**Powered walking exoskeleton for gait training**

**Who and why**
- Rehabilitation clinics retrain people who can't stand or walk unaided. Lifting a patient's legs by hand takes two therapists.
- The device is worn from torso to feet, with powered hips and knees. The wearer balances on two crutches, which are supplied.

**Wearer and fit**
- Up to 100 kg; one foot carries 1,000 N.
- Hip to knee 390 to 480 mm, knee to ankle 360 to 450 mm, hip width 370 to 430 mm.
- Crutch grip height 800 to 950 mm.

**Motion**
- Hip −15 to 100°, knee 0 to 105°. The ankle gives 8° each way from standing.
- For wheelchair transfer, each leg swings out 20° and turns out 25°, without tools.
- At 90°, each hip and knee gives 30 N m continuously and 85 N m for seconds.
- Hip 130°/s, knee 180°/s.
- Each hip and knee withstands 100 N m.

**Size and mass**
- Walks between bars 650 mm apart at the widest setting.
- 26.2 kg with crutches.

**Power and safety**
- 48 V, one hour of walking per charge.
- One battery fault must not end a rise from a chair.
- The wearer must not drop if power fails.
- Gaps that close on fingers stay at 25 mm or more (ISO 13854), or are shut.

**Environment**
- Dry clinic floors, 10 to 35 °C.

**Business**
- 80 a year.
- Works cost up to €25,000 each; tooling up to €20,000 in all.
- Processes and suppliers are open.

---

## What the wearer asks of the frame

Two load cases rule. The first is 100 N m at a hip or knee. The second is 1,000 N on the ball of the foot at toe-off, 133 mm ahead of the ankle, which puts 133 N m into the shank. The device's own 30 kg is also too much for a patient to carry, so it must reach the floor by itself.

## Staying between the bars

| Choice | Alternative | Why it loses |
|---|---|---|
| Rigid legs outside the wearer's, down to foot plates | Soft suit with cables | 30.3 kg × 9.81 = 297 N, less the crutches, would hang on the wearer |
| Motor along the limb, driving a screw and crank | Motor and reducer on the joint axis | At the widest setting the drive's middle is 256.5 mm out. Half a case (18) and motor with encoder (66) make 340.5, so 681 mm overall before any reducer |
| Turning nut, travelling screw | Travelling nut | A 28 mm nut with a 4 mm link on each side fills 36 mm, before the case has walls |
| Milled aluminium, printed covers | Moulded carbon and plastic | Thirty nylon shapes alone would leave €670 a mould |

The chosen drive case is 36 mm wide under a 60 mm motor cap. The screw's tail rises through the hollow motor spindle, so the motor can sit directly above the stroke.

## A lever that is long in the chair

The 12 × 2 mm ball screw pushes a crosshead, a 60 mm rod and a 40 mm crank. The motor gives 0.42 N m rated and 1.2 N m peak. At 90% efficiency, 1.2 × 2π / 0.002 × 0.9 = 3.4 kN.

The screw's line is offset 36 mm from the joint, so the crank works through the hip's whole 130°.

| | Hip | Knee |
|---|---|---|
| Lever at 90° | 29.8 mm | 32.5 mm |
| Rated / peak at 90°, after friction | 34 / 98 N m | 38 / 108 N m |
| Shortest lever | 18.5 mm at −20° | 22.1 mm straight |
| Peak there, before the crank's friction | 63 N m | 75 N m |

The weak end lies where the wearer stands, not where he rises. An angular-contact pair takes the screw's thrust, and two 25 × 37 × 7 bearings carry each joint.

At −20°, 100 N m on the hip puts 100 / 0.0185 = 5.4 kN on a screw rated 5.5 kN static. That margin is thin. The nut needs more turns of balls, but only 6.5 mm lie between it and the hip's crosshead there, so the case may grow. The turns and the nut's length have to be worked out with the supplier.

Each hip and knee has a spring-applied 1.2 N m brake; hips without one would fold under the wearer when power fails. Ignoring friction, the brake holds 3.77 kN at the screw. That is 83 N m with the knee straight and 123 N m at 90°, and 70 N m with the hip at −20° and 112 N m at 90°. To hold 100 N m everywhere, all four joints need a brake of at least 100 × 0.002 / (2π × 0.0185) = 1.72 N m, with a hand release. The hip's motor cap leaves only 2 mm above the present brake's screws, so the stronger brake's size, the cap's height and the release's way out have to be worked out. Without the release, helpers must open the straps to free a locked wearer.

## Carrying 100 N m past the settings

Each adjustment interrupts the load path, so each is sized for the full moment:

- **Hip width:** the slide runs on two 18 mm steel bars 56 mm apart. They react 100 N m as 1.8 kN each. At the widest setting that acts 92 mm out and gives about 360 MPa, so the bars must be tempered.
- **Swing-out:** a 20 mm pin with a 10 mm bore sees 136 MPa. Two 5 mm dowels, 36.8 mm apart, carry 2.7 kN each from bracket to drive, at 69 MPa in double shear.
- **Turn-out:** the 16 mm swivel pin, bored 6.6 mm, sees about 259 MPa. It is tempered 42CrMo4.
- **Thigh length:** a 22 mm 7075 tube with 4 mm wall sees 136 MPa at its keyway. Aluminium also lets a sensor read a magnet inside it.
- **Shank length:** 133 N m gives about 255 MPa at the keyway of the 20 mm tube. It is therefore tempered steel with a 3.5 mm wall, not aluminium.

Spring pins lock swing-out and turn-out, so transfer needs no tools. Clamps hold the lengths and the width.

A motor at the ankle would add mass at the foot, where each step must swing it. Two urethane springs return the joint instead. Past the first 1.4° only one works: 80 N/mm × 42² mm² gives 2.5 N m per degree.

## Made eighty times a year

| Pieces | Material | Process and what it asks |
|---|---|---|
| Drive cases, cranks, slides, brackets, ankle | 7075-T6 | Milled; inside corners suit the cutter |
| Foot plates | 7075-T6, 10 mm | Milled all round, pocketed |
| Bridge, rails, motor housings, heat sink | 6061-T6 | Milled |
| Back plate; shin shells | 6061-T6 | Laser-cut; shells then rolled |
| Thigh tubes, leg sleeves | 7075-T6 | Drawn tube, sawn and finished |
| Width bars, shank tubes | 42CrMo4 | Drawn tube, sawn and ground |
| Swing-out, turn-out and ankle pins | 42CrMo4 | Turned |
| Joint shafts, spindles | Stainless 303 | Turned, bearing seats ground |
| Crossheads | Phosphor bronze | Milled, to run on hard-anodised guides |
| Covers, battery cases, handle | PA12 | Powder-printed, no tools |
| Straps, pads | Fabric, foam | Cut flat, bent when fitted |
| Crutch tubes | 6061-T6 | Sawn; upper one bent |
| Key mat | Silicone | Moulded in one small tool |

Motors, screws, bearings, encoders, brakes, bushes, springs, cells and buckles are bought.

## Power that survives one bad pack

Each 48 V, 5 Ah pack has its own 20 A fuse and ideal diode. Rising takes about 8 A a leg, 17 A with the logic and brakes, so one pack can finish it. Full speed draws 15 A a leg for 0.6 s: 31 A is over a pack's 30 A, so on one pack the controller must slow the joints. Walking takes about 3 A a leg plus about 1 A for logic and four brakes: 10 / 7 = 1.4 h.

Each hip and knee has its own driver board, so one power and data line, run from joint to joint, serves a leg. A loop beside the knee takes up the thigh's adjustment. A retractile cord inside the shank does so for the foot sensor.

## Building and servicing

1. Build motors and linkages. Lay them in one case half, at the hip with the bracket, wire the motor, and fit the other half.
2. Bond tubes into their sockets, clocked by their screws.
3. Build the back frame, board and docks, then fit the slides and hang the legs, with their drive covers on.
4. Lay the leg cables; fit the back's covers, batteries and soft goods.
5. Zero the joints and test brakes and stops.

Batteries slide out upward past a latch. The back, shoulder and shin cushions peel off hook tape.

## Check against the brief

| Target | Verdict |
|---|---|
| 26.2 kg | Missed: about 30.3 kg estimated. Aluminium keeps the cost and costs the mass, and the hip brakes add 0.5 kg: will the buyer accept that? |
| 650 mm between bars | Met: 584 mm over cap screws, with the cap's lean |
| Limb lengths | Met: 380–490 and 350–460 mm |
| Hip width | Met: 358–455 mm between thigh pads with upright legs, about 440 mm at the widest with the stance's 2° lean; 336–433 mm between the padded cable hoods |
| Crutches | Met: 765–1,015 mm |
| Hip and knee travel | Met: −20 to 110° at every thigh length, though the thigh strap touches a belt ring from 102°; knee 0–120° |
| Ankle, swing-out, turn-out | Met: 10° each way, 22°, 30° |
| Torque at 90° | 85 N m met: 98 and 108 N m. The rated 34 and 38 N m cover 30 N m, but the motor's heat under its printed cap at 35 °C has to be worked out |
| Speed | To be tested: rated 150 and 200°/s. At 180°/s and the longest lever, 40 mm, back-EMF is about 38 of 48 V; 13 cells near empty give about 39 V, so the lowest usable charge has to be set |
| 100 N m | Missed without power: the straight knee's brake holds only about 83 N m, the hip's about 70 N m at −20°. Missed under power too: the motors' 1.2 N m peak holds no more than these brakes do, so the stronger brakes must take over. Otherwise to be tested: the pieces worked above stay under yield, about 450 MPa for 7075-T6 and 650 MPa for tempered 42CrMo4; fatigue at keyways and pins, case walls and bearings are still to be worked out |
| 1,000 N on a foot | To be tested: foot plate estimated at up to 134 MPa, under a third of its yield |
| 48 V, one hour | 48 V met; the hour to be tested |
| One battery fault | To be tested |
| No drop on power loss | Missed: all four joints lock, but by the brake figures above the straight knee and the hip at −20° hold less than 100 N m |
| Finger gaps | Missed: the gap beside the knee crank is 2.3 mm in stance and opens when seated; a taper pushes a finger out. A gaiter must shut the gap beside each crank, and its cut has to be worked out so that its folds stay out of the case. The hip's front gap is cured: the stop ends flexion at 110° with 27 mm left, where 135° would leave about 10 mm. Behind the knee, 25 mm at 120° shrinks to 24 mm as the stop pads squeeze: the case's mouth must be cut at least 1 mm wider |
| Dry floors, 10 to 35 °C | To be tested, with the grip of soles and crutch treads |
| €25,000 and tooling | Not costed: quotes are needed before release; printed covers, milled aluminium and flat-cut soft goods serve it |

Other trade-offs:

- The cable hoods stand 6 mm further in than the thigh pads, just above the hip, and may touch a wearer first. Each has a 5 mm pad, leaving 433 mm at the widest.
- A second set screw, run in behind the stance screw, keeps it from turning; a thread patch alone might let it creep.
- The frame topples without its wearer, and a chair or hook isn't always at hand. Each device therefore comes with a bought rail stand on braked castors, rated for 100 kg, which holds it by the handle. That is printed nylon, whose creep under the hanging frame needs working out.

Not yet in the model that follows:

- Before release: the stronger brakes with their hand release, the longer ball nuts, the knee case's wider mouth and the gaiters.
- Also before release: the buyer's answer on mass.
- The rail stand, which is bought complete.

design.py (build123d, millimetres) builds the pieces and their assembly, and ends with product, the parts list, where each made piece names the folder of its shop programs. Its other words: bodies: what moves as one, the first standing still; joins: how the copies of a body hold; joints: a tree, each at 0 in the pose drawn; stops: copies that meet at the end of a range; loops: pins that close a linkage; couples: gears, screws, belts and cables; springs: their two ends; order: each copy with the way it comes from, and how far; show: about six seconds of the product at work; beside: lies by the product; bends: pressed aside as the other moves; carries: the load of its use; yearly: how many are made in a year; spec: the ratings, loads, sizes and flows of such a product; drives: what moves each axis; tools: tool points with their payload; balances: it walks, flies, swims or balances; harnesses: wires and cables with their ends, holds and runs, cut to length. Part 1 of 5:

FILE: design.py
"""Powered walking exoskeleton for gait training: back unit, two legs with driven hips and knees, two crutches."""
import math
from contextlib import contextmanager
from functools import cache

from build123d import *


CUT = Mode.SUBTRACT
SIDES = {"left": 1, "right": -1}  # the wearer faces -y; leg pieces are drawn for the left, outboard is +x

# ---- Skeleton as set for this wearer, the ranges, and the pose
HIP_X, KNEE_INSET = 208, 32
THIGH, SHANK, ANKLE_HEIGHT = 420, 435, 105
HIP_WIDTHS, THIGH_LENGTHS, SHANK_LENGTHS = (358, 455), (380, 490), (350, 460)  # the widths are the room for the wearer, between the thigh pads
RANGE = {"abduction": (-2, 22), "hip": (-20, 110), "rotation": (-5, 30), "knee": (0, 120), "ankle": (-6, 14)}
# A short thigh brings the knee's motor up to the hip's case. The hip's stop ends flexion at 110 degrees, 25 mm (ISO 13854) before they meet
# with a thigh of 380. The controller reads each thigh's length, to fit the step to it
ANKLE_REST, LEAN = 4, 3
POSE = {"left": {"abduction": -2, "hip": 16, "knee": 16, "ankle": 3}, "right": {"abduction": 0, "hip": 17, "knee": 46, "ankle": 13}}

# ---- Threads and fasteners: ISO 261 coarse pitch, ISO 273 medium clearance
PITCH = {3: 0.5, 4: 0.7, 5: 0.8, 6: 1, 8: 1.25, 10: 1.5}
CLEAR = {3: 3.4, 4: 4.5, 5: 5.5, 6: 6.6}
COUNTERBORE = {3: 6.5, 4: 7.5, 5: 9.5, 6: 11}
SUNK, INSERT_LENGTH, CLINCH_HOLE = {3: 3, 4: 4.5, 6: 7}, 6, {3: 4.2, 4: 5.4}
WASHERS = {"Washer M4": (9, 0.8), "Large washer M4": (12, 1)}  # ISO 7089 and ISO 7093: across, thick
SEAT, PRESS, RUN, BOND, PRINTED = 0.01, 0.03, 0.05, 0.1, 0.4  # on diameter: a bearing's seat (k5, N7), interference, running clearance, glue line, a printed piece's clearance
LEAD_IN, COUNTERSINK, PIN_UNDER = 0.5, 9, 0.02  # chamfer at the mouth of a seat; for ISO 10642 M4; an f7 pin is this much under its size

# ---- Drive of hip and knee: x is the joint's axis, the screw runs along z. The motor turns the nut; the screw pushes a crosshead, rod and crank
CRANK, ROD, SCREW_Y = 40, 60, -36
SCREW_D, LEAD = 12, 2  # 105 : 1 over the stroke
TILT = {"hip": 14, "knee": 11}  # the hip motor leans back, the knee motor forward
CRANK_AT_ZERO = {"hip": 58, "knee": 42}  # from the screw's direction, with the leg straight
# The motor's 0.42 N m rated and 1.2 peak give 1.2 and 3.4 kN. The crank's lever changes with the angle: the torques are those at 90 degrees, where the load is greatest
RATINGS = {"hip": {"rated": 34, "peak": 98, "speed": 150, "brake": True}, "knee": {"rated": 38, "peak": 108, "speed": 200, "brake": True}}
CASE_TOP = {"hip": 140, "knee": 195}
SCREW_LENGTH = {"hip": 125, "knee": 163}
CASE_HALF, CASE_R, CASE_BACK, CASE_WALL = 18, 55, 28, 4
ROOM_HALF, GUIDE_HALF, GUIDE_WIDTH, MILL_R = 9.5, 15, 18, 3.5
NECK_HALF, GUARD = 13, 64  # the hip crank's rim runs on so many degrees past its pin, and keeps the case's mouth shut in flexion
MOUTH_GAPS = {"hip": (13, 27), "knee": (13, 25)}  # from the neck to the mouth's end, straight and bent; the bent hip keeps the 25 of ISO 13854 even with its stop pads squeezed
STOP_PAD, STOP_SQUEEZE = (8, 5, 5), 0.5  # wide, high, thick; a pad gives this much before metal meets metal. The controller slows each joint over its last 10 degrees
CRANK_HALF, HUB_R, EYE_R, ROD_WIDTH, FORK_GAP, FORK_FLOOR, PIN_D, BUSH_D = 9, 17, 8.5, 8, 8.4, 14, 8, 10
CROSSHEAD_TOP, CROSSHEAD_SHOULDER, CROSSHEAD_FOOT, STUD_D, STUD = 20, 10, 9, 8, 9  # stud M8 x 1
BEARING_BORE, BEARING_D, BEARING_WIDTH = 25, 37, 7  # 6805 at the joint, 71805 on the spindle
SHOULDER_D, LIP_D, SHAFT_COLLAR = 28.5, 33.5, 7.5  # each touches one ring only
NUT_D, NUT_LENGTH, NOSE_D, NOSE_LENGTH = 28, 26, 18, 9  # nose M18 x 1
MOTOR_D, MOTOR_GAP_D, ROTOR_BORE, STACK, STACK_Z, WINDING = 50, 35, 26, 14, 23, 4
HOUSING_D, HOUSING_TOP, FLANGE_HALF, FLANGE_HEIGHT = 55, 50, 34, 11
CLAMP_RING, NIP = 3, 0.03  # the ring under the spindle's bearings is ground to suit each pair, and stands proud by the nip
MOTOR_DOWELS = [(x, y) for x in (-12, 12) for y in (-21, 21)]
TOMMY_HOLE = (4, 46)  # diameter and height; holds the spindle while the nut is tightened
END_PLATE, SPIGOT, ENCODER_HEIGHT, BRAKE_HEIGHT = 7, 7, 9, 24
SPINDLE_TOP, SPINDLE_TAIL, SPINDLE_BORE = 80, 17, 13
TAIL_SHOULDER, TAIL_FLATS = 19, 16  # the encoder's hub stands on the shoulder and the brake's on that; two flats drive both, and a set screw keeps each on
HUBS = {"encoder": (2, 11, 27, 7, 4.5), "brake": (11, 21, 28, 21, 16)}  # above the end plate: the hub's foot and top, the disc's diameter and top, the set screw
PILOT_D, PILOT = 29, 1.5  # end plate, encoder and brake centre on each other
CAP_D, CAP_WALL, CAP_HEIGHT, CAP_CROWN = 60, 2, {"hip": 97, "knee": 130}, {"hip": 8, "knee": 22}
VENT_PITCH, VENT_COUNT = 9, 7
FLANGE_SCREWS = [(x, y) for x in (-12, 12) for y in (-29, 29)]
STACK_SCREWS = [(-12.5, -12.5), (12.5, 12.5)]
CASE_SCREWS = {"hip": [(-50, 58), (-22, 92), (22, 48.5), (20, 132)], "knee": [(-50, 58), (-22, 92), (22, 61), (-60, 170), (-50, 126)]}
LOW_POCKETS = [[(-37, -19, 4), (-35, -33, 6), (-22, -44, 20), (-5, -49, 4), (-5, -24, 4), (-16, -19, 4)], [(5, -49, 4), (22, -42, 6), (22, -12, 3.5), (5, -26, 4)]]
CASE_POCKETS = {"hip": LOW_POCKETS, "knee": LOW_POCKETS + [[(-14, 54, 4), (1, 54, 4), (3, 77, 4), (24, 78, 4), (24, 100, 4), (-16, 100, 4), (-20, 76, 6)]]}  # save weight
CASE_DOWELS = {"hip": [(-50, 74), (-22, 103)], "knee": [(-50, 74), (-7, 46)]}
COVER_SCREWS = {"hip": [(0, -44), (-43, -20), (-64, 58), (10, 132)], "knee": [(0, -44), (-43, -20), (-49, 44), (-49, 150)]}
SENSOR_SCREWS = [(0, -24), (0, 24)]
COVER, HOOD_TOP, HOOD_BOSS, HOOD_PAD = 2, 35, 25, 5
DRIVER_SIZE, DRIVER_Y, DRIVER_DROP = (38, 68), 3.5, 51  # the board's middle lies this far under the case's top
DRIVER_HOLES = [(0, -30), (0, 30)]
DRIVER_SEAT, LEAD_WAY, BOARD = 10.4, 6, 1.6
BUS_CABLE, CAN_PAIR, FOOT_LEAD, CORD_D = 6.4, 2.4, 2.8, 3.9
PORTS, PORT_X, CABLE_GRIP = {BUS_CABLE: (11, 13.6), FOOT_LEAD: (8, 7)}, 27, 0.4  # the windows in a hood pass the plugs; their bushes squeeze the cables by this much
CLIP_EYE, CLIP_SCREWS = (8.7, 4.5), [(-10, -91), (10, -91)]
CABLE_GUIDE, GUIDE_BUSH, GUIDE_EYE = (7, -62), 10, 6  # place, hole and thickness of the eye for the thigh cable
CORD_HEAD, CORD_FOOT, COIL_D, LEAD_BUSH = 18, 11.6, 9, 8.5  # the retractile cord in the shank: its ends pass the sleeve and the tube
CORD_NECK = 12  # the head's upper end, in the crank's taper

# ---- Pelvis: x from the middle, y back from and z up from the hip axis
BAR_D, BAR_BORE, BAR_HALF, BAR_Y, BAR_Z = 18, 12, 166, 154, (66, 122)
SLIDE_X, SLIDE_Y, SLIDE_Z = (92, 204), (137, 171), (52, 142)
LONG_BAR_HALF, BAR_FLAT, SLIDE_BUSH, SLIDE_BUSHES = 217, 0.8, 20, [(SLIDE_X[0], BAR_Z[0]), (154, BAR_Z[1]), (SLIDE_X[0], BAR_Z[1])]  # the upper bar guides the slide, the lower keeps it from turning
SLIDE_CLAMP, CLAMP_BOSS, SLIDE_KEY_X = (126, BAR_Z[1]), 6, 112
WIDTH_TICK, WIDTH_TICKS = (1, 0.3), [SLIDE_X[0] + 5 * k for k in range(-4, 10)]  # wide and deep; the hip width is read against the slide's edge, 10 mm a tick
PIVOT_X, PIVOT_Z, PIVOT_D, ABDUCTION_D = 184, 78, 16, 20
BRACKET_Y, SECTOR_R, ABDUCTION_STOP_R, ABDUCTION_STOP_AT = (120, 136), 48, 36, 170
STANCE = (-2, 1)  # a screw sets the stop that the locked leg stands on: -2 degrees at wide hips, up to 1 at the narrowest, so that the shin cuffs pass each other
TONGUE_HALF, TONGUE_Y, TONGUE_Z = 7, 84, (56, 100)
TONGUE_SCREWS, TONGUE_DOWELS = [(92, 65), (109, 75), (102, 91)], [(90.5, 93), (111, 62.5)]  # the dowels carry the hip's torque
SWIVEL_BUSH, BUSH_FLANGE, BUSH_LENGTH, SLIDE_BUSH_LENGTH, END_FLOAT = 18, 24, 12, 15, 0.25  # ISO 3547 bushes: 16 x 18 x 12, flanged and plain, and 18 x 20 x 15
LOCK_PIN, LOCK_TRAVEL, LOCK_THREAD = 6, 6, 15  # index plunger M10 x 1
HIP_COVER_BACK, HIP_COVER_BOTTOM, HIP_COVER_FLARE = 186, 43, [(102, 9), (122, 24)]  # its shoulder grows squarer toward the spine: x and radius
HIP_COVER_FEET, HIP_COVER_SCREWS = [(104, 112), (170, 108)], [(x, 143) for x in (122, 172)]
ABDUCTION_HUB, ABDUCTION_BUSH, ABDUCTION_BOSS = (32, 148), (23, 30, 1.5, 11.5), 182  # the bracket's hub (across, end) reaches into the slide; ISO 3547 bush: outside, flange, its thickness, length; the slide's rear boss
ABDUCTION_HEAD, ABDUCTION_BORE, ABDUCTION_END = (24, 1.5), (10, 44), ABDUCTION_BOSS + ABDUCTION_BUSH[2] + END_FLOAT  # the pin's head (across, high), its bore (across, deep) and its rear end
ABDUCTION_CAP, CAP_SCREW_R = (26, 7), 6.5

# ---- Thigh and shank: z up from the hip, knee or ankle axis
TUBE_D, SLEEVE_D, TUBE_WALL = {"thigh": 22, "shank": 20}, {"thigh": 28, "shank": 26}, {"thigh": 4, "shank": 3.5}  # the shank tube is tempered steel: it carries the ankle's moment at each step
KEYWAY, MARK = (5.1, 2.5), (2.5, 0.6)  # wide and deep: neither goes through the wall
SWIVEL_Z, HEAD_BOTTOM, SWIVEL_LOCK_Y, SWIVEL_STOP_R = -74, -132, 27, 18
SWIVEL_BORE, SWIVEL_PILOT, SWIVEL_TAIL, SWIVEL_CAP = 26, 16, (12, 36), (20, 3)
SWIVEL_LENGTH = SWIVEL_BORE + 2 + END_FLOAT
THIGH_TUBE, THIGH_SLEEVE = (-300, -106), (78, 225)
LENGTH_MAGNET, MAGNET_SEAT = (15, 5), THIGH_TUBE[0] + 38  # in the thigh tube; it passes the sensor in the knee's hood
LENGTH_SENSOR = (3, 8, 62, 19)  # thick, wide, long, and its place in y
SHANK_TUBE, SHANK_SLEEVE = (38, 271), (-225, -68)
SLEEVE_SPIGOT, STAY_FACE, CRANK_BOTTOM = (25, 100), 17.5, -93
KNEE_TAPER = (-CASE_R - 3, 30)  # the crank widens to its socket from this height on, at this angle: it has no shoulder for the case's cheeks to close on, and lifts a finger out
# Each tube slides into its socket on slow epoxy, down to the floor, and is turned until its screws enter; they clock it while the bond cures
LOCK_SCREWS, LOCK_HOLE = {"head": (18, -121), "crank": (16, -74), "rocker": (13, 46)}, 5.1  # seat and height of the two M5 screws
COLLAR_HALF, COLLAR_SCREW, SLIT, COLLAR_BORE = 20, 10, 2, {"thigh": SLEEVE_D["thigh"] + RUN, "shank": SLEEVE_D["shank"]}
SOCKET_BOLTS, STAY_BOLT = [(0, 56), (0, 70)], (-24, 185)
STRAP_SCREWS, STRAP_CLAMP, CLAMP_PLATE = [(y, z) for y in (-12, 12) for z in (-98, -124)], (-18, 18, HEAD_BOTTOM, -82), 3
HEAD_HALF, THIGH_PAD = 17, 5
SHIN_X, SHIN_HALF, SHIN_FRONT, SHIN_Z = -85, 58, -75, -107
SHIN_SCREWS = [(SHIN_X - 7, SHIN_Z), (SHIN_X + 7, SHIN_Z)]

# ---- Ankle and foot
ANKLE_HALF, ANKLE_ROOM, ANKLE_PIN, ANKLE_EDGE = 18, 12, 12, 2.5
ANKLE_JOURNAL, ANKLE_HUB, ANKLE_BOSS, ANKLE_BUSH = 14, 10, 18, (16, 8)  # the pin's shoulders lie between a boss on each cheek, this far from the middle; its ends sit 7 deep
SPRING_Z, SPRING_D, SPRING_LENGTH, LEVER_Y, LEVER_HALF = -42, 20, 32, 12, 7  # 2.5 N m a degree
SPRING_BORE, SEAT_FLOOR, SEAT_SOCKET = 8.5, 2, 7  # the rear spring's seat stays on its screw when the spring is unloaded
ANKLE_SOCKET, ANKLE_SOCKET_D = (36.5, 64), 28
ANKLE_SCREWS, ANKLE_DOWELS = [(-27.5, 7), (38, 6), (56, -16), (12, -66), (42, -68)], [(-26, 19), (40, -12)]  # the dowels carry the lid's share of the pin's load
SOLE, MIDSOLE, FOOT_PLATE, FOOTBED = 4, 3, 10, 8
FOOT_TOP = SOLE + MIDSOLE + FOOT_PLATE - ANKLE_HEIGHT
ANKLE_OUTLINE = [(-28, FOOT_TOP), (34, FOOT_TOP), (68, -58, 10), (68, -22, 10), (46, 16, 20), (22, 31, 6), (-34, 31, 9), (-34, -70, 20)]
FOOT_OUTLINE = [(-116, 78, 40), (-30, 78, 30), (-22, 42, 8), (21, 42, 10), (21, -40, 24), (-6, -72, 50), (6, -150, 80), (-20, -226, 44), (-94, -226, 42), (-118, -150, 90), (-110, -60, 150), (-118, 10, 100)]
FOOT_BOLTS, FOOT_SOCKET = [(x, y) for x in (-6.5, 6.5) for y in (-1, 25)], (0, -17)
FOOT_FLOOR, FOOT_POCKETS = 2.5, [(-106, -86, -182, -114), (-82, -60, -216, -114), (-56, -34, -216, -122), (-30, -10, -182, -132), (-108, -86, -3, 41), (-82, -60, -3, 41), (-56, -34, 9, 41), (-86, -64, -96, -32)]  # save weight, under the pads and the binding's plate
HEEL_AT, FOOT_MIDDLE = (-72, 60), -68
BUCKLE_STUDS, BUCKLE_STUD_D, TOOTH = (0, -10), 6.5, (3, 0.8)  # the ladder strap's teeth: pitch, height
HEEL_SCREWS, BINDING_SCREWS = [(HEEL_AT[0] + x, HEEL_AT[1]) for x in (-12, 12)], [(FOOT_MIDDLE + x, y) for x in (-24, 24) for y in (-84, -44)]

# ---- Back unit
PAD_Y, PLATE_Y, RAIL_Y, RAIL_X, RAIL_Z = 103, 115, (118, 190), (56, 64), (30, 500)
RAIL_MID = sum(RAIL_X) / 2
BACK_HALF, SINK_Z, SINK_BASE, FIN_HEIGHT, FIN_PITCH, FIN_COUNT = 74, (215, 298), 4, 8, 7, 15
FRONT_SCREWS_Z, WING_SCREWS_Z, TAIL_SCREWS = (45, 140, 330, 480), (190, 275), [(-36, 12), (36, 12)]
LOWER_SCREWS_Z, SINK_SCREWS_Z, HANDLE_SCREWS_Z = (42, 94, 150, 202), (224, 288), (338, 470)
BRIDGE_SCREWS = [(131, 94), (177, 94)]
PLATE_POSTS = [(x, 128) for x in (-27, 27)]  # the lower plate's middle is screwed to these
BATTERY_X, BATTERY_Y, BATTERY_Z, BATTERY_WALL = (76, 144), (130, 194), (235, 478), 2.5
DOCK_SCREWS = [(y, z) for y in (140, 182) for z in (262, 440)]
BATTERY_MID, CONTACT_X, BUTTON_AT, BUTTON_DEPTH = sum(BATTERY_Y) / 2, 98, (83, 210), 18
CONTACT_FLANGE, CONTACT_SCREWS, CONTACT_LUGS, LUG_Z = (-4, -2, 21), [(0, -17), (0, 17)], (-4, 4), -15  # the contact block's flange is let into the shelf from above: underside, top, half length
GUSSET, TERMINAL_WALL, TERMINAL_SCREWS = (114, 88, 192), 2, [(70, 137), (70, 181)]  # the gusset's ends and foot; a cover of its outline shuts in all terminals under the shelf
TIE_X, TIE_Y, TIE_Z = 72, {"pack": BATTERY_MID, "thin": BATTERY_MID - 13}, BATTERY_Z[0] - 10.5  # bridges under the shelf, to which the leads are tied
LATCH_ARM, LATCH_ROOT, LATCH_HOOK, LATCH_PLAY = 26, 3.2, 2.2, 0.6  # the arm tapers from its root
MAIN_SIZE, MAIN_Z, STANDOFF = (100, 150), 300, 12
MAIN_HOLES = [(x, y) for x in (-45, 45) for y in (-70, 0, 70)]
RESISTOR_Z, RESISTOR_PLATE, RESISTOR_POSTS = 256, 1.5, (14, 22)
THERMOSTAT_AT, THERMOSTAT_LEGS = (4.5 * FIN_PITCH, RESISTOR_Z + 20), (-19, 2.5, 5)  # beside the resistor; its legs' tips, height and pitch
RESISTOR_SCREWS = [(k * FIN_PITCH, RESISTOR_Z + z) for k in (-6.5, -0.5, 0.5, 6.5) for z in (-8, 8)]  # between the fins
UPPER_COVER_SCREWS = [(x, SINK_Z[1] - 4.5) for x in (-26, 26)]
BEEPER_HOLE, TAIL_LUG, EAR_HOLES = (-37, 420), (0, 38), [(x, 520) for x in (-31, 31)]
DOCK_PEG, DOCK_PEGS, RAIL_LEAD = (8, 6, 3.5), [(-45, 3), (45, 3)], 12  # the peg's root, tip and height; the length of the battery rail's lead-in
SHELF_END, CRUTCH_SOCKET, SOCKET_DEPTH = 116, (141, 215), 12
BOOT = (6, 22)  # the hole for the controller's cord boot, and its length
LEG_OUTLET, GROMMET_D, BATTERY_INLET = (139, 173), 16, (162, 208)
CONTROLLER_SIZE, CONTROLLER_AT, CONTROLLER_TILT = (156, 50, 24), (0, 232, 470), 48
KEYS = [(-46, 0), (-46, 11), (-46, -11), (-36, 0), (-56, 0), (-67, 3)]
KEY_MAT_FEET = [(-46, -5.5), (-46, 5.5), (-60, 6), (-34, 6)]
CONTROLLER_SCREWS = [(x, y) for x in (-62, 62) for y in (-15, 15)]
KEYPAD_SIZE, KEYPAD_Z, CORD_Z = (144, 40), 13, 9
CORD_SOCKET, CORD_LINE, CORD_Y = (42, 168), [(112, 430), (84, 296, 17), (132, 296, 17), (132, 410)], BATTERY_Y[1] + 7.5

# ---- Sockets on the boards (reference, place), and the wires of each kind of lead from pin 1 on (net, AWG, colour, amps)
DRIVER_PLUGS = {"in": ("J1", (-10.4, 5.2)), "out": ("J2", (-10.4, -5.2)), "motor": ("J3", (3.1, 0)), "encoder": ("J4", (2, 13.7)), "angle": ("J5", (-11, 14)), "brake": ("J6", (1.8, -10.5)), "foot": ("J7", (-11, -14)), "length": ("J8", (13.5, -30.3))}
MAIN_PLUGS = {"left pack": ("J1", (-44, -33.6)), "right pack": ("J2", (44, -33.6)), "left leg": ("J3", (-31, -66.5)), "right leg": ("J4", (31, -66.5)),
              "stop": ("J5", (-44, -18.5)), "power": ("J6", (44, -10.5)), "resistor": ("J7", (2.5, -69.5)), "controller": ("J8", (-32, 60)), "crutch": ("J9", (44, -18.5)), "thermostat": ("J10", (-44, -10))}
FREE_LENGTHS = {"hip motor": [110], "left hip motor encoder": [135], "right hip motor encoder": [156], "left hip joint encoder": [28, 94], "right hip joint encoder": [28, 70],
                "knee motor": [110], "left knee motor encoder": [135], "right knee motor encoder": [156], "left knee joint encoder": [75, 112], "right knee joint encoder": [75, 75],
                "left hip brake": [175], "right hip brake": [150], "left knee brake": [175], "right knee brake": [150], "knee length sensor": [75], "pelvis cable": [100, 245, 43], "thigh cable": [35, 185, 405, 61], "left knee lead": [80, 180], "right knee lead": [105, 180], "ankle lead": [115],
                "left pack": [95, 26], "right pack": [95, 24], "stop button": [95, 43], "power button": [100, 43], "brake resistor": [115], "sink thermostat": [115], "cord, back unit's end": [170, 220], "cord, controller's end": [39, 80],
                "crutch socket": [90, 35], "crutch cable": [210, 102, 620, 255]}  # from hold to hold
KEYPAD_PLUG, DISPLAY_PINS = (42, 0), (14, -11.5)
LEADS = {
    "bus": [("VMOT", 20, "red", 4), ("VMOT", 20, "red", 4), ("VLOGIC", 26, "orange", 0.1), ("CAN_H", 28, "yellow", 0.05), ("GND", 20, "black", 4), ("GND", 20, "black", 4), ("VBRAKE", 26, "violet", 0.3), ("CAN_L", 28, "green", 0.05)],
    "motor": [("U", 20, "red", 4.4), ("V", 20, "white", 4.4), ("W", 20, "black", 4.4)],
    "encoder": [("+3V3", 30, "red", 0.05), ("GND", 30, "black", 0.05), ("SCK", 30, "white", 0.01), ("MISO", 30, "green", 0.01), ("MOSI", 30, "yellow", 0.01), ("CS_ROTOR", 30, "blue", 0.01)],
    "angle": [("+3V3", 30, "red", 0.02), ("GND", 30, "black", 0.02), ("SCK", 30, "white", 0.01), ("MISO", 30, "green", 0.01), ("CS", 30, "blue", 0.01)],
    "brake": [("VBRAKE", 24, "red", 0.15), ("BRAKE", 24, "blue", 0.15)],
    "foot": [("+3V3", 28, "red", 0.01), ("TOE", 28, "white", 0.01), ("HEEL", 28, "green", 0.01)],
    "length": [("+3V3", 30, "red", 0.01), ("LENGTH", 30, "white", 0.01), ("GND", 30, "black", 0.01)],
    "pack": [("GND", 12, "black", 17), ("PACK", 12, "red", 17)],
    "thermostat": [("+12V", 24, "red", 0.11), ("COOL", 24, "brown", 0.11)],
    "stop": [("COOL", 24, "brown", 0.11), ("STOP", 24, "yellow", 0.11)],
    "power": [("VFUSED", 24, "red", 0.4), ("VLOGIC", 24, "orange", 0.4)],
    "resistor": [("CHOP", 16, "white", 2), ("VDUMP", 16, "red", 2)],
    "controller": [("+12V", 26, "red", 0.05), ("GND", 26, "black", 0.05), ("CAN_H", 26, "yellow", 0.05), ("CAN_L", 26, "green", 0.05)],
    "crutch": [("STEP", 26, "brown", 0.01), ("GND", 26, "blue", 0.01)],
}

# ---- Soft goods: the corners (u, v, radius) of the line that the middle of the cloth follows
BELT_LINE = [(30, 101), (168, 101, 105), (168, -142, 115), (-168, -142, 115), (-168, 101, 105), (-30, 101)]
SHOULDER_LINE = [(112.5, 484), (112.5, 565, 70), (24, 628, 70), (-56, 586, 70), (-92, 528, 40), (-92, 402)]
THIGH_LINE = [(-186, -4), (-186, -84, 52), (-118, -117, 45), (-76, -102, 25), (-64, -38, 25), (-19, -29, 16), (-19, 52, 40), (-84, 84, 70), (-170, 74, 55), (-192, 20, 70)]
SHIN_LINE = [(SHIN_X + 0.5, 60), (SHIN_X + SHIN_HALF, 60, 52), (SHIN_X + SHIN_HALF, SHIN_FRONT, 45), (SHIN_X - SHIN_HALF, SHIN_FRONT, 45), (SHIN_X - SHIN_HALF, 60, 52), (SHIN_X - 0.5, 60)]
SHIN_STRAP_LINE = [(SHIN_X + x, *rest) for x, *rest in ((-SHIN_HALF - 3, 4), (-SHIN_HALF - 3, SHIN_FRONT - 3, 48), (SHIN_HALF + 3, SHIN_FRONT - 3, 48), (SHIN_HALF + 3, 63, 55), (-SHIN_HALF - 8, 63, 55))]
BINDING_LINE = [(-67, FOOT_TOP + 2), (-22, FOOT_TOP + 2, 14), (-22, -28, 50), (-68, 14, 36), (-116, -28, 50), (-114, FOOT_TOP + 2, 14), (-69, FOOT_TOP + 2)]
LADDER_LINE = [*((x + 3.8, z + 3.3, r) for x, z, r in BINDING_LINE[2:4]), BINDING_LINE[4], BINDING_LINE[5][:2]]  # lifted off the instep where it runs through the buckle
BELT_STRAPS_Z, SHIN_STRAPS_Z, CHEST_Z = (154, 250), (SHIN_Z + 35, SHIN_Z - 35), 504
RIVET, RIVET_HEAD, SHIN_RIVETS = (3, 4), (9, 1), [(x, z) for z in SHIN_STRAPS_Z for x, _ in SHIN_SCREWS]  # post and cap's sleeve; heads across and high
D_RING_WIDTH, D_RING_SIDE, D_RING_CORNER, D_RING_WIRE = 42, 12, 5, 3
SHOULDER_SCREWS = [(x, 494) for x in (-50, -30, 30, 50)]
EDGING = 8  # the tape that binds the abdominal pad's edges; its inner half is left off

# ---- Crutches: z up from the grip, the hand's side is -y
CRUTCH_LENGTH, CRUTCH_BEND, CRUTCH_BEND_R, FOREARM = 990, 22, 90, 100
CRUTCH_TUBES = {"upper": (25, 1.4, -335, 30), "middle": (22, 1.4, -510, -230), "lower": (19, 2, 35 - CRUTCH_LENGTH, -400)}  # diameter, wall, from, to
CRUTCH_HOLE, CRUTCH_HOLES = 5.2, [(0, -130 - 25 * k) for k in range(7)]
CRUTCH_PINS = (CRUTCH_HOLES[5][1], -485, -585)  # the lower tube's second button shortens it by 100: the grip sets from 765 to 1015
GRIP_TILT, GRIP_END, GRIP_BORE, GRIP_OUTLET, GRIP_PIN_Z = 80, 146, 16, 27, -40
CUFF_BOSS, CUFF_SCREW_Z, FOREARM_HOLES = (26, 20), -10, (25, 40, 55)  # across and half width; the cuff stands at one height
CRUTCH_POSE = {"left": ((570, -490), (-17, -14, -32)), "right": ((-490, -110), (4, 5, 2))}  # the tip on the floor; lean forward, lean to the left, turn


# ================================================================ Sketches and features

def plane(axis, level=0.0):
    """The sketch plane across an axis: (y, z) across x, (x, z) across y, (x, y) across z."""
    return {"x": Plane.YZ.offset(level), "y": Plane.XZ.offset(-level), "z": Plane.XY.offset(level)}[axis]


def unit(axis):
    """The direction of "x", "-y" and so on."""
    return Vector(*(float(name == axis[-1]) for name in "xyz")) * (-1 if axis[0] == "-" else 1)


def turned(point, degrees):
    c, s = math.cos(math.radians(degrees)), math.sin(math.radians(degrees))
    return (point[0] * c - point[1] * s, point[0] * s + point[1] * c, *point[2:])


def legs_of(corners, closed=False):
    """The straights and arcs of a line through corners (u, v, radius): each as start, heading, length and signed radius (0 if straight)."""
    points, legs = [Vector(*c[:2]) for c in corners], []
    count, start = len(points), points[0]
    for k in range(0 if closed else 1, count + closed):
        here, before, after = points[k % count], points[k - 1], points[(k + 1) % count]
        heading, radius = (here - before).normalized(), sum(corners[k % count][2:])
        angle = math.atan2(heading.cross(after - here).Z, heading.dot(after - here))
        setback = radius * math.tan(abs(angle) / 2)
        if k:
            straight = (here - start).dot(heading) - setback
            assert straight > -1e-6, f"no room for the radius at {corners[k % count]}"
            legs += [(start, heading, straight, 0)] * (straight > 1e-6)
            legs += [(here - heading * setback, heading, radius * abs(angle), math.copysign(radius, angle))] * (radius > 0)
        start = here + (after - here).normalized() * setback
    return legs


def along(legs, distance):
    """The point and heading at a distance along such a line."""
    for k, (start, heading, length, radius) in enumerate(legs):
        if distance <= length or k == len(legs) - 1:
            if not radius:
                return start + heading * distance, heading
            left, angle = Vector(-heading.Y, heading.X), distance / radius
            return start + (heading * math.sin(angle) + left * (1 - math.cos(angle))) * radius, heading * math.cos(angle) + left * math.sin(angle)
        distance -= length


def outline(corners):
    """A sketch through corners (u, v) or (u, v, radius)."""
    edges = []
    for leg in legs_of(corners, closed=True):
        a, b, c = (along([leg], leg[2] * share)[0] for share in (0, 0.5, 1))
        edges.append(Edge.make_three_point_arc(a, b, c) if leg[3] else Edge.make_line(a, c))
    return Face(Wire(edges))


def rect(u0, u1, v0, v1, radius=0):
    return outline([(u0, v0, radius), (u1, v0, radius), (u1, v1, radius), (u0, v1, radius)])


def disc(d, at=(0, 0)):
    return Pos(*at) * Face(Wire.make_circle(d / 2))


def blend(faces, radius):
    """Overlapping sketches as one, with a radius wherever their outlines cross."""
    with BuildSketch() as sketch:
        for face in faces:
            add(face if face.normal_at().Z > 0 else -face)
        crossings = [v for v in sketch.vertices() if sum(face.outer_wire().distance_to(v) < 1e-4 for face in faces) > 1]
        fillet(crossings, radius)
    return sketch.face()


def arc_slot(centre, radius, start, end, width):
    with BuildSketch() as sketch:
        with BuildLine(mode=Mode.PRIVATE):
            arc = CenterArc(centre, radius, start, end - start)
        SlotArc(arc, width)
    return sketch.face()


def pad(axis, start, end, sketch, mode=Mode.ADD):
    """Extrudes a sketch along an axis, from one level to another."""
    return extrude(plane(axis, min(start, end)) * sketch, abs(end - start), dir=unit(axis), mode=mode)


def holes(axis, start, end, d, spots=((0, 0),), mode=CUT):
    extrude([plane(axis, min(start, end)) * disc(d, spot) for spot in spots], abs(end - start), dir=unit(axis), mode=mode)


def bosses(axis, start, end, d, spots=((0, 0),)):
    holes(axis, start, end, d, spots, Mode.ADD)


def lead_in(axis, level, d, spots=((0, 0),), size=LEAD_IN):
    """Chamfers the mouths of holes that open along an axis."""
    with Locations(*[Plane(plane(axis[-1], level).from_local_coords(spot), z_dir=unit(axis)) for spot in spots]):
        Cone(d / 2 - 0.2, d / 2 + size, size + 0.2, align=(Align.CENTER, Align.CENTER, Align.MAX), mode=CUT)


def seats(axis, mouth, end, d, spots=((0, 0),), size=LEAD_IN):
    """Bores with a lead-in at the mouth."""
    holes(axis, mouth, end, d, spots)
    lead_in("-" * (mouth < end) + axis, mouth, d, spots, size)


def countersunk(axis, mouth, end, spots):
    seats(axis, mouth, end, CLEAR[4], spots, (COUNTERSINK - CLEAR[4]) / 2)


def tapped(axis, mouth, end, size, spots=((0, 0),)):
    """Blind threads, with the tap drill three pitches deeper."""
    holes(axis, mouth, end, size, spots)
    holes(axis, end, end + math.copysign(3 * PITCH[size], end - mouth), size - PITCH[size], spots)


def lathe(profile, mode=Mode.ADD):
    """Revolves a profile of (radius, z) about z."""
    revolve(Plane.XZ * outline(profile), Axis.Z, mode=mode)


def rim(part, axis, end):
    """The outer edges of the first (0) or last (-1) face along an axis."""
    return part.faces().filter_by(axis).sort_by(axis)[end].outer_wire().edges()


def ring(bore, d, start, end):
    with BuildPart() as part:
        bosses("z", start, end, d)
        holes("z", start, end, bore)
    return part.part


def cylinder(d, length):
    with BuildPart() as part:
        bosses("z", 0, length, d)
    return part.part


def other_hand(piece):
    with BuildPart() as part:
        add(piece)
        mirror(about=Plane.YZ, mode=Mode.REPLACE)
    return part.part


class Band:
    """A strip, cut flat, that follows a line round an axis. edges: (share of the line, low edge, high edge); lift: how far it lies to the line's left."""

    def __init__(self, axis, corners, thickness, edges, lift=0):
        self.axis, self.thickness = axis, thickness
        self.legs = [(p + Vector(-h.Y, h.X) * lift, h, n * (1 - lift / r) if r else n, r and r - lift) for p, h, n, r in legs_of(corners)]
        self.length = sum(leg[2] for leg in self.legs)
        self.keys = [(share * self.length, low, high) for share, low, high in edges]
        self.start, self.end = self.keys[0][0], self.keys[-1][0]

    def edges(self, distance):
        """Both edges, on curves that pass through the given places without overshooting."""
        rates = [[(v - u) / (b[0] - a[0]) for u, v in zip(a[1:], b[1:])] for a, b in zip(self.keys, self.keys[1:])]
        slopes = [rates[0], *([2 * p * q / (p + q) if p * q > 0 else 0 for p, q in zip(a, b)] for a, b in zip(rates, rates[1:])), rates[-1]]
        k = sum(key[0] < distance for key in self.keys[1:-1])
        step = self.keys[k + 1][0] - self.keys[k][0]
        t = (distance - self.keys[k][0]) / step
        return [(1 - t) ** 2 * ((1 + 2 * t) * a + t * step * p) + t * t * ((3 - 2 * t) * b + (t - 1) * step * q) for a, b, p, q in zip(self.keys[k][1:], self.keys[k + 1][1:], slopes[k], slopes[k + 1])]

    def frame(self, distance, level):
        """The plane of the strip's middle there: x along the line, z to its left."""
        point, heading = along(self.legs, distance)
        flat = plane(self.axis)
        return Plane(plane(self.axis, level).from_local_coords(point), flat.from_local_coords(heading), flat.from_local_coords(Vector(-heading.Y, heading.X)))

    def rails(self):
        """The strip's four long edges."""
        tightest = min(abs(leg[3]) for leg in self.legs if leg[3])
        count, sections = math.ceil((self.end - self.start) / min(3.5, 0.7 * math.sqrt(tightest))), []
        for k in range(count + 1):
            distance = self.start + (self.end - self.start) * k / count
            low, high = (self.frame(distance, level) for level in self.edges(distance))
            half = low.z_dir * self.thickness / 2
            sections.append([low.origin - half, low.origin + half, high.origin + half, high.origin - half])
        return [Edge.make_spline(list(points), parameters=list(range(count + 1))) for points in zip(*sections)]


def wrapped(corners, count, gap):
    """A line that goes round once, and then over its first corners again, a gap further out."""
    again = []
    for before, here, after in zip(corners, corners[1:count + 1], corners[2:]):
        a, b = (Vector(q[1] - p[1], p[0] - q[0]).normalized() for p, q in ((before, here), (here, after)))
        out = Vector(*here[:2]) + (a + b) * gap / (1 + a.dot(b))
        again.append((out.X, out.Y, here[2] + gap))
    return [*corners, *again[:-1], again[-1][:2]]


def strip(band):
    rails = band.rails()
    sides = [Face.make_surface_from_curves(rails[k - 1], rails[k]) for k in range(4)]
    ends = [Face(Wire.make_polygon([rail @ share for rail in rails])) for share in (0, 1)]
    with BuildPart() as part:
        add(Solid(Shell(sides + ends)))
    return part.part


# ================================================================ Drive

def crank_pin(angle):
    return turned((0, CRANK), angle)


def crosshead_height(angle):
    y, z = crank_pin(angle)
    return z + math.sqrt(ROD ** 2 - (y - SCREW_Y) ** 2)


def stroke(joint):
    """The crosshead's lowest and highest place: it meets the stop pads just past the joint's range."""
    high, low = (crosshead_height(CRANK_AT_ZERO[joint] + angle) for angle in RANGE[joint])
    return round(low - 0.1, 1), round(high + 0.1, 1)


def guide_ends(joint, beyond=STOP_SQUEEZE):
    """The metal stops behind the pads, within 2 degrees of the range."""
    low, high = stroke(joint)
    return low - CROSSHEAD_FOOT - beyond, high + CROSSHEAD_SHOULDER + beyond


def on_hip(point):
    """A place (y, z) of the pelvis, in the hip drive's own coordinates."""
    return turned((-point[0], *point[1:]), -TILT["hip"])


def knee_bolts():
    return [turned(spot, -TILT["knee"]) for spot in (*SOCKET_BOLTS, STAY_BOLT)]


def driver_screws(joint):
    return [(DRIVER_Y + y, CASE_TOP[joint] - DRIVER_DROP + z) for y, z in DRIVER_HOLES]


def driver_window(joint, play=0.0, tabs=True):
    """The driver board goes in from outside through this window, onto a tab at each end."""
    y, z, tip = DRIVER_SIZE[0] / 2 + 1.5 - play, DRIVER_SIZE[1] / 2 + 2 - play, DRIVER_HOLES[1][1] - MILL_R
    half = [(-y, -z, 4), *[(side * MILL_R, -level, MILL_R) for side, level in ((-1, z), (-1, tip), (1, tip), (1, z)) if tabs], (y, -z, 4)]
    return Pos(DRIVER_Y, CASE_TOP[joint] - DRIVER_DROP) * outline(half + [(-u, -v, r) for u, v, r in half])


def case_corners(joint):
    top, front = CASE_TOP[joint], SCREW_Y - FLANGE_HALF
    corners = [(-CASE_R, -CASE_R, CASE_R), (CASE_BACK, -CASE_R, CASE_BACK), (CASE_BACK, top, 6)]
    if joint == "knee":
        return corners + [(front, top, 2), (front, top - 14, 20), (-CASE_R, top - 52, 30)]
    return corners + [(front - 2, top, 4), on_hip((BRACKET_Y[0] - 1, 108, 4)), on_hip((BRACKET_Y[0] - 1, 48, 8)), (-CASE_R, 24, 20)]


@cache
def case_half(joint):
    top, middle = CASE_TOP[joint], CASE_TOP[joint] - DRIVER_DROP
    straight, bent = (180 - TILT[joint] + angle for angle in RANGE[joint])
    near, far = (NECK_HALF + gap for gap in MOUTH_GAPS[joint])
    mouth = [turned((near, 0), straight), turned((near, 90), straight), (90, -90), turned((-far, 90), bent), turned((-far, -6), bent)]
    room_r, guide = CASE_R - CASE_WALL, (SCREW_Y - GUIDE_WIDTH / 2, SCREW_Y + GUIDE_WIDTH / 2)
    with BuildPart() as half:
        pad("x", 0, CASE_HALF, outline(case_corners(joint)))
        chamfer(rim(half, Axis.X, -1), 1.5)
        pad("x", 0, ROOM_HALF, outline([(-room_r, -room_r, room_r), (24, -room_r), (24, 20), (-12, 32, 6), (-28, 88), (-44, 88), (-44, 34), (-room_r, 16, 20)]), CUT)  # crank room
        pad("x", 0, ROOM_HALF, outline(mouth), CUT)  # the limb swings through here
        pad("x", 0, GUIDE_HALF, rect(*guide, *guide_ends(joint), MILL_R), CUT)  # crosshead guide
        pad("x", 0, GUIDE_HALF, rect(SCREW_Y - STOP_PAD[0] / 2, SCREW_Y + STOP_PAD[0] / 2, *guide_ends(joint, STOP_PAD[1]), MILL_R), CUT)  # the stop pads' pockets
        pad("x", 0, ROOM_HALF, rect(*guide, stroke(joint)[1] - 6, stroke(joint)[1] + CROSSHEAD_TOP + 6, MILL_R), CUT)
        pad("x", 0, 7, rect(SCREW_Y - 7, SCREW_Y + 7, stroke(joint)[1], top), CUT)  # the screw's way
        pad("x", 0, GUIDE_HALF, rect(SCREW_Y - 15, SCREW_Y + 15, top - NUT_LENGTH - 3, top + 6, MILL_R), CUT)  # nut room
        pad("x", 0, CASE_HALF, driver_window(joint), CUT)
        for span in ((0, LEAD_WAY), (DRIVER_SEAT, CASE_HALF)):
            pad("x", *span, driver_window(joint, tabs=False), CUT)
        pad("x", 0, LEAD_WAY, rect(-7, 5, middle, top + 6), CUT)  # motor leads
        for pocket in CASE_POCKETS[joint]:
            pad("x", 0, GUIDE_HALF, outline(pocket), CUT)
        seats("x", ROOM_HALF, ROOM_HALF + BEARING_WIDTH, BEARING_D)  # H7: the case closes over its bearings by hand
        holes("x", 0, CASE_HALF, LIP_D)
        holes("x", 0, CASE_HALF, 3, COVER_SCREWS[joint] + SENSOR_SCREWS + driver_screws(joint))
        tapped("z", top, top - 12, 4, [(x, SCREW_Y + y) for x, y in FLANGE_SCREWS if x > 0])
        seats("z", top, top - 7, 4 - PRESS, [(x, SCREW_Y + y) for x, y in MOTOR_DOWELS if x > 0])
        if joint == "hip":
            low, high = TONGUE_Z[0] - 0.5, TONGUE_Z[1] + 0.5
            holes("x", 0, ROOM_HALF, 2 * (CRANK + EYE_R + 1))  # the guard's way
            pad("x", 0, TONGUE_HALF, outline([on_hip((y, z, 4)) for y, z in ((TONGUE_Y - 1, low), (130, low), (130, high), (TONGUE_Y - 1, high))]), CUT)
        else:
            holes("x", 0, CASE_HALF, CLEAR[6], knee_bolts())
    return half.part


def dowel_seats(joint, side, d):
    seats("x", 0, side * 11, d, CASE_DOWELS[joint])
    if joint == "hip":
        seats("x", side * TONGUE_HALF, side * 16, 5 + PRESS, [on_hip(spot) for spot in TONGUE_DOWELS])


def case_lid(joint):
    """The half that the screws' heads bear on."""
    with BuildPart() as lid:
        add(case_half(joint))
        dowel_seats(joint, 1, 5 + PRESS)
        for size, spots in ((4, CASE_SCREWS[joint]), (6, [on_hip(spot) for spot in TONGUE_SCREWS]))[:1 + (joint == "hip")]:
            holes("x", 0, CASE_HALF, CLEAR[size], spots)
            holes("x", CASE_HALF - SUNK[size], CASE_HALF, COUNTERBORE[size], spots)
    return lid.part


def case_base(joint):
    """The half with the threads."""
    with BuildPart() as base:
        add(other_hand(case_half(joint)))
        dowel_seats(joint, -1, 5 - PRESS)
        holes("x", -CASE_HALF, 0, 4, CASE_SCREWS[joint])
        if joint == "hip":
            holes("x", -CASE_HALF, 0, 6, [on_hip(spot) for spot in TONGUE_SCREWS])
    return base.part


def make_hip_case_lid():
    return case_lid("hip")


def make_hip_case_base():
    return case_base("hip")


def make_knee_case_lid():
    return case_lid("knee")


def make_knee_case_base():
    return case_base("knee")


def crank_blade(pin, neck_end, guard=0):
    """Hub, arm and neck of a crank, with the shoulders for its shaft and bearing. The rim from the neck to the eye, or on past it, shuts the case's mouth against fingers."""
    side, rim_r, tip_r = math.copysign(1, pin[0]), CRANK + EYE_R, 2 if guard else EYE_R
    heading, lean = math.degrees(math.atan2(pin[1], pin[0])) + side * guard, side * math.degrees(math.acos((HUB_R - tip_r) / (rim_r - tip_r)))
    hub, tip = turned((HUB_R, 0), heading + lean), [Vector(turned((rim_r - tip_r, 0), heading)) + turned((tip_r, 0), heading + lean * share) for share in (1, 0.5, 0)]
    with BuildSketch() as arm:
        with BuildLine():
            Line(hub, tip[0])
            ThreePointArc(*tip)
            ThreePointArc(tip[2], (side * rim_r, 0), (0, -rim_r))
            Line((0, -rim_r), (0, -HUB_R))
            ThreePointArc((0, -HUB_R), (-side * HUB_R, 0), hub)
        make_face()
    pad("x", -CRANK_HALF, CRANK_HALF, blend([arm.face(), rect(-NECK_HALF, NECK_HALF, neck_end, 0)], 6))
    bosses("x", -ROOM_HALF, 0, SHOULDER_D)
    holes("x", SHAFT_COLLAR, CRANK_HALF, SHOULDER_D + 0.5)
    seats("x", SHAFT_COLLAR, -ROOM_HALF, BEARING_BORE)
    seats("x", CRANK_HALF, -CRANK_HALF, PIN_D - PIN_UNDER - PRESS, [pin])


def make_hip_crank():
    y, z = crank_pin(CRANK_AT_ZERO["hip"] + TILT["hip"])
    swing, floor = (RANGE["rotation"][1] - RANGE["rotation"][0]) / 2, SWIVEL_Z + SWIVEL_TAIL[1] + 1
    with BuildPart() as crank:
        crank_blade((-y, z), -58, GUARD)
        pad("x", -16, 16, outline([(-13, -57), (13, -57), (13, -62, 4.5), (36, -64, 3), (36, SWIVEL_Z), (-25, SWIVEL_Z), (-25, -64, 3), (-13, -62, 4.5)]))  # swivel plate
        pad("z", FORK_FLOOR, 60, rect(-FORK_GAP / 2, FORK_GAP / 2, -30, 60), CUT)  # fork
        pad("y", FORK_FLOOR, 60, rect(-FORK_GAP / 2, FORK_GAP / 2, -2, 60, 4.1), CUT)
        seats("z", SWIVEL_Z, SWIVEL_Z + SWIVEL_PILOT, PIVOT_D)
        holes("z", SWIVEL_Z + SWIVEL_PILOT, floor, SWIVEL_TAIL[0])
        tapped("z", floor, floor + 13, 6)
        seats("z", SWIVEL_Z, SWIVEL_Z + 7, LOCK_PIN + 0.1, [(0, SWIVEL_LOCK_Y)])
        pad("z", SWIVEL_Z, SWIVEL_Z + 5, arc_slot((0, 0), SWIVEL_STOP_R, 270 - swing, 270 + swing, 5.1), CUT)  # ends the thigh's rotation
    return crank.part


def lock_holes(socket, d):
    holes("y", -20, 20, d, [(0, LOCK_SCREWS[socket][1])])


def make_knee_crank():
    root, angle = KNEE_TAPER
    with BuildPart() as crank:
        crank_blade(crank_pin(CRANK_AT_ZERO["knee"] + TILT["knee"]), -58)
        pad("x", -16, 16, outline([(-13, -55), (13, -55), (13, -57, 10), (16, -66, 10), (16, CRANK_BOTTOM, 2), (-16, CRANK_BOTTOM, 2), (-16, -66, 10), (-13, -57, 10)]))  # sleeve socket
        for side in SIDES.values():
            pad("y", -20, 20, outline([(side * CRANK_HALF, -50), (side * CRANK_HALF, root, 7), (side * (CRANK_HALF + 20 * math.tan(math.radians(angle))), root - 20), (side * 30, -50)]), CUT)  # taper
        pad("z", FORK_FLOOR, 40, rect(-FORK_GAP / 2, FORK_GAP / 2, -60, 30), CUT)  # fork
        seats("z", CRANK_BOTTOM, SHANK_SLEEVE[1], SLEEVE_D["shank"])
        lock_holes("crank", LOCK_HOLE)
        holes("z", SHANK_SLEEVE[1], SHANK_SLEEVE[1] + 9, CORD_NECK + BOND)
        holes("x", -16, 16, LEAD_BUSH, [(0, SHANK_SLEEVE[1] + 4.5)])  # foot sensor's lead
    return crank.part


def make_joint_shaft():
    end, r, hub = ROOM_HALF + BEARING_WIDTH, (BEARING_BORE + SEAT) / 2, (BEARING_BORE + 2 * PRESS) / 2
    with BuildPart() as shaft:
        lathe([(0, end), (r - 0.5, end), (r, end - 0.5), (r, ROOM_HALF), (SHOULDER_D / 2, ROOM_HALF), (SHOULDER_D / 2, SHAFT_COLLAR), (hub, SHAFT_COLLAR), (hub, 1 - ROOM_HALF), (r, -ROOM_HALF), (r, 0.5 - end), (r - 0.5, -end), (0, -end)])
        for side in SIDES.values():
            holes("z", side * end, side * (end - 3), 6 + BOND)  # the encoder's magnet goes in the outboard end
    return shaft.part


def make_rod():
    eyes = [(0, 0), (0, ROD)]
    with BuildPart() as rod:
        pad("x", -ROD_WIDTH / 2, ROD_WIDTH / 2, blend([rect(-4.5, 4.5, 0, ROD), *(disc(16, eye) for eye in eyes)], 8))
        seats("x", ROD_WIDTH / 2, -ROD_WIDTH / 2, BUSH_D, eyes)
    return rod.part

def make_crosshead():
    x, y = GUIDE_HALF - RUN, GUIDE_WIDTH / 2 - RUN
    with BuildPart() as head:
        pad("x", -x, x, rect(-y, y, -CROSSHEAD_FOOT, CROSSHEAD_SHOULDER, MILL_R))
        chamfer(rim(head, Axis.X, 0) + rim(head, Axis.X, -1), LEAD_IN)
        pad("x", -CRANK_HALF, CRANK_HALF, rect(-y, y, -CROSSHEAD_FOOT, CROSSHEAD_TOP, MILL_R))
        pad("y", -y, y, rect(-FORK_GAP / 2, FORK_GAP / 2, -CROSSHEAD_FOOT, 10), CUT)
        seats("x", x, -x, PIN_D - PIN_UNDER - PRESS)
        holes("z", 10, CROSSHEAD_TOP, STUD_D)
    return head.part


def ball_screw(joint):
    r, length = SCREW_D / 2, SCREW_LENGTH[joint]
    with BuildPart() as screw:
        lathe([(0, -STUD), (STUD_D / 2, -STUD), (STUD_D / 2, 0), (r, 0), (r, length - 1), (r - 1, length), (0, length)])
    return screw.part


def make_ball_nut():
    with BuildPart() as nut:
        bosses("z", -NUT_LENGTH, 0, NUT_D)
        chamfer(rim(nut, Axis.Z, 0), 1.5)
        bosses("z", 0, NOSE_LENGTH, NOSE_D)
        for side in SIDES.values():
            pad("x", side * 12, side * NUT_D, rect(-NUT_D, NUT_D, -NUT_LENGTH, 8 - NUT_LENGTH), CUT)  # spanner flats
        holes("z", -NUT_LENGTH, NOSE_LENGTH, SCREW_D + 0.1)
    return nut.part


def make_motor_housing():
    with BuildPart() as housing:
        pad("z", -CLAMP_RING, FLANGE_HEIGHT, blend([rect(-CASE_HALF, CASE_HALF, -FLANGE_HALF, FLANGE_HALF, 3), disc(HOUSING_D)], 3.5))
        bosses("z", FLANGE_HEIGHT, HOUSING_TOP, HOUSING_D)
        seats("z", -CLAMP_RING, 2 * BEARING_WIDTH, BEARING_D - SEAT)
        seats("z", -CLAMP_RING, 5 - CLAMP_RING, 4 + SEAT, MOTOR_DOWELS)
        holes("z", 0, HOUSING_TOP, LIP_D)
        holes("z", STACK_Z - WINDING - 2, HOUSING_TOP, MOTOR_D - 2.4)
        seats("z", HOUSING_TOP, STACK_Z, MOTOR_D + RUN)
        holes("z", -CLAMP_RING, FLANGE_HEIGHT, CLEAR[4], FLANGE_SCREWS)
        holes("z", FLANGE_HEIGHT - SUNK[4], FLANGE_HEIGHT, COUNTERBORE[4], FLANGE_SCREWS)
        pad("z", -CLAMP_RING, FLANGE_HEIGHT, rect(-6, 6, 29, 44, 3.5), CUT)  # the leads go down here
        holes("y", 20, 30, 7, [(0, STACK_Z + STACK + 2)])
        holes("y", -30, 30, CLEAR[3], [(0, HOUSING_TOP - SPIGOT / 2)])
    return housing.part


def make_spindle():
    seat, rotor, tail, bore, step = (BEARING_BORE + SEAT) / 2, (ROTOR_BORE - RUN) / 2, SPINDLE_TAIL / 2, SPINDLE_BORE / 2, STACK_Z + STACK + 3
    hub = HOUSING_TOP + END_PLATE + HUBS["encoder"][0]
    with BuildPart() as spindle:
        lathe([(NOSE_D / 2, 0.5), (seat - 0.5, 0.5), (seat, 1), (seat, 2 * BEARING_WIDTH), (SHOULDER_D / 2, 2 * BEARING_WIDTH), (SHOULDER_D / 2, STACK_Z - 2), (rotor, STACK_Z - 2), (rotor, step - 0.5), (rotor - 0.5, step),
               (TAIL_SHOULDER / 2, step), (TAIL_SHOULDER / 2, hub), (tail, hub), (tail, SPINDLE_TOP - 0.5), (tail - 0.5, SPINDLE_TOP), (bore, SPINDLE_TOP), (bore, NOSE_LENGTH + 5), (NOSE_D / 2 - 0.5, NOSE_LENGTH + 5), (NOSE_D / 2 - 0.5, NOSE_LENGTH + 2), (NOSE_D / 2, NOSE_LENGTH + 2)])
        for side in SIDES.values():
            pad("z", hub, SPINDLE_TOP, Pos(side * (TAIL_FLATS / 2 + 1), 0) * rect(-1, 1, -tail, tail), CUT)
        holes("x", -seat, seat, TOMMY_HOLE[0], [(0, TOMMY_HOLE[1])])
    return spindle.part


def make_clamp_ring():
    return ring(LIP_D - 2, BEARING_D - BOND, -CLAMP_RING, NIP)


def make_stator():
    with BuildPart() as stator:
        bosses("z", -WINDING, STACK + WINDING, MOTOR_D - 4)
        chamfer(stator.edges().filter_by(GeomType.CIRCLE), 1)
        bosses("z", 0, STACK, MOTOR_D)
        holes("z", -WINDING, STACK + WINDING, MOTOR_GAP_D)
    return stator.part


def make_motor_end_plate():
    r, spigot = (CAP_D - PRINTED) / 2 - CAP_WALL, MOTOR_D / 2
    with BuildPart() as plate:
        lathe([(10, -SPIGOT), (spigot - 0.5, -SPIGOT), (spigot, 0.5 - SPIGOT), (spigot, 0), (r, 0), (r, END_PLATE - 0.5), (r - 0.5, END_PLATE),
               (PILOT_D / 2, END_PLATE), (PILOT_D / 2, END_PLATE + PILOT - 0.3), (PILOT_D / 2 - 0.3, END_PLATE + PILOT), (10, END_PLATE + PILOT)])
        holes("z", -SPIGOT, END_PLATE, 3, STACK_SCREWS)
        for side in SIDES.values():
            tapped("x", side * r, side * (r - 8), 3, [(0, END_PLATE / 2)])
            tapped("y", side * spigot, side * (spigot - 8), 3, [(0, -SPIGOT / 2)])
    return plate.part


def stack_unit(d, height, room_height, pilot=0):
    """The fixed part of the encoder or the brake, round the spindle's tail. Its room fits the pilot below."""
    with BuildPart() as part:
        bosses("z", 0, height, d)
        chamfer(rim(part, Axis.Z, -1), 1)
        if pilot:
            bosses("z", height, height + pilot, PILOT_D)
        seats("z", 0, room_height, PILOT_D + RUN, size=0.3)
        holes("z", 0, height + pilot, TAIL_SHOULDER + 2)
        holes("z", 0, height, CLEAR[3], STACK_SCREWS)
    return part.part


def stack_disc(name):
    """The turning part of the encoder or the brake, with its hub."""
    foot, top, d, face, screw_z = HUBS[name]
    with BuildPart() as part:
        bosses("z", foot, face, d)
        bosses("z", foot, top, TAIL_SHOULDER + 1)
        pad("z", foot, top, (disc(SPINDLE_TAIL + RUN) & rect(-(TAIL_FLATS + RUN) / 2, (TAIL_FLATS + RUN) / 2, -d, d)).face(), CUT)
        holes("x", 0, d, 3, [(0, screw_z)])
    return part.part


def hub_thread(name):
    _, _, d, _, z = HUBS[name]
    return thread(False, 3, (d / 2, 0, z), (TAIL_FLATS / 2, 0, z))


def make_joint_encoder():
    with BuildPart() as encoder:
        pad("x", 0, 2.5, blend([disc(38), rect(-5, 5, -29, 29, 4.5)], 3))
        holes("x", 0, 2.5, CLEAR[3], SENSOR_SCREWS)
    return encoder.part


def make_length_sensor():
    thick, wide, long, y = LENGTH_SENSOR
    with BuildPart() as sensor:  # inside the knee's hood, beside the thigh's sleeve
        pad("x", -thick / 2, thick / 2, Pos(y, CASE_TOP["knee"] - DRIVER_DROP) * rect(-wide / 2, wide / 2, -long / 2, long / 2, 1))
    return sensor.part


def make_stop_pad():
    wide, high, thick = STOP_PAD
    with BuildPart() as stop:
        pad("z", 0, thick, outline([(0, -wide / 2), (high, -wide / 2, MILL_R), (high, wide / 2, MILL_R), (0, wide / 2)]))
    return stop.part


def motor_cap(joint):
    r, height, crown = CAP_D / 2, CAP_HEIGHT[joint], CAP_CROWN[joint]
    screw_z, foot = HOUSING_TOP + END_PLATE / 2, -CLAMP_RING
    with BuildPart() as cap:
        revolve(Plane.YZ * outline([(0, foot), (r, foot), (r, height, crown), (0, height)]), Axis.Z)
        pad("x", -9, 9, outline([(20, foot), (44, foot), (44, 82, 14), (20, 90)]))  # duct for the leads
        pad("x", -8, 8, outline([(-20, foot), (-32.5, foot), (-31, height - crown - 4, 6), (-20, height - crown)]))  # rib
        revolve(Plane.YZ * outline([(0, foot), (r - CAP_WALL, foot), (r - CAP_WALL, height - CAP_WALL, crown - CAP_WALL), (0, height - CAP_WALL)]), Axis.Z, mode=CUT)
        pad("x", -7, 7, outline([(20, foot), (42, foot), (42, 80.5, 12), (20, 87.5)]), CUT)
        pad("z", 0, HOUSING_TOP, rect(-3.5, 3.5, 0.4 - r, 0), CUT)  # passes the end plate's screw
        pad("z", foot, FLANGE_HEIGHT + 0.3, rect(-CASE_HALF - 1.5, CASE_HALF + 1.5, -FLANGE_HALF - 1, FLANGE_HALF + 0.5), CUT)
        with Locations(*[(side * r, 0, screw_z + VENT_PITCH * (k - 3.5 + (joint == "knee"))) for side in SIDES.values() for k in range(VENT_COUNT)]):
            Box(9.4, CAP_D, 2.6, mode=CUT)  # vents
        holes("x", -r, r, CLEAR[3], [(0, screw_z)])
    return cap.part


def make_hip_motor_cap():
    return motor_cap("hip")


def make_knee_motor_cap():
    return motor_cap("knee")


def cable_ports(joint):
    """Where cables pass the hood of a drive: (x, y, z), the way out, and their diameter."""
    middle = CASE_TOP[joint] - DRIVER_DROP
    if joint == "knee":
        return {"in": ((PORT_X, -10, middle - 54), "-z", BUS_CABLE), "foot": ((PORT_X + 1, -31, middle - 54), "-z", FOOT_LEAD)}
    return {"in": ((PORT_X, -38, middle + 8), "-y", BUS_CABLE), "out": ((PORT_X, -10, middle - 26), "-z", BUS_CABLE)}


def port_sketch(cable, flange=0):
    x, y = (size / 2 for size in PORTS[cable])
    return rect(-x, x, -y - flange, y + flange, 1)


def port_bush(cable):
    """A split bush that closes a hood's window round its cable and grips it; the flange lies inside, and takes a pull."""
    with BuildPart() as bush:
        pad("z", -COVER / 2, COVER, port_sketch(cable))
        pad("z", -COVER, -COVER / 2, port_sketch(cable, 1))
        holes("z", -COVER, COVER, cable - CABLE_GRIP)
    return bush.part
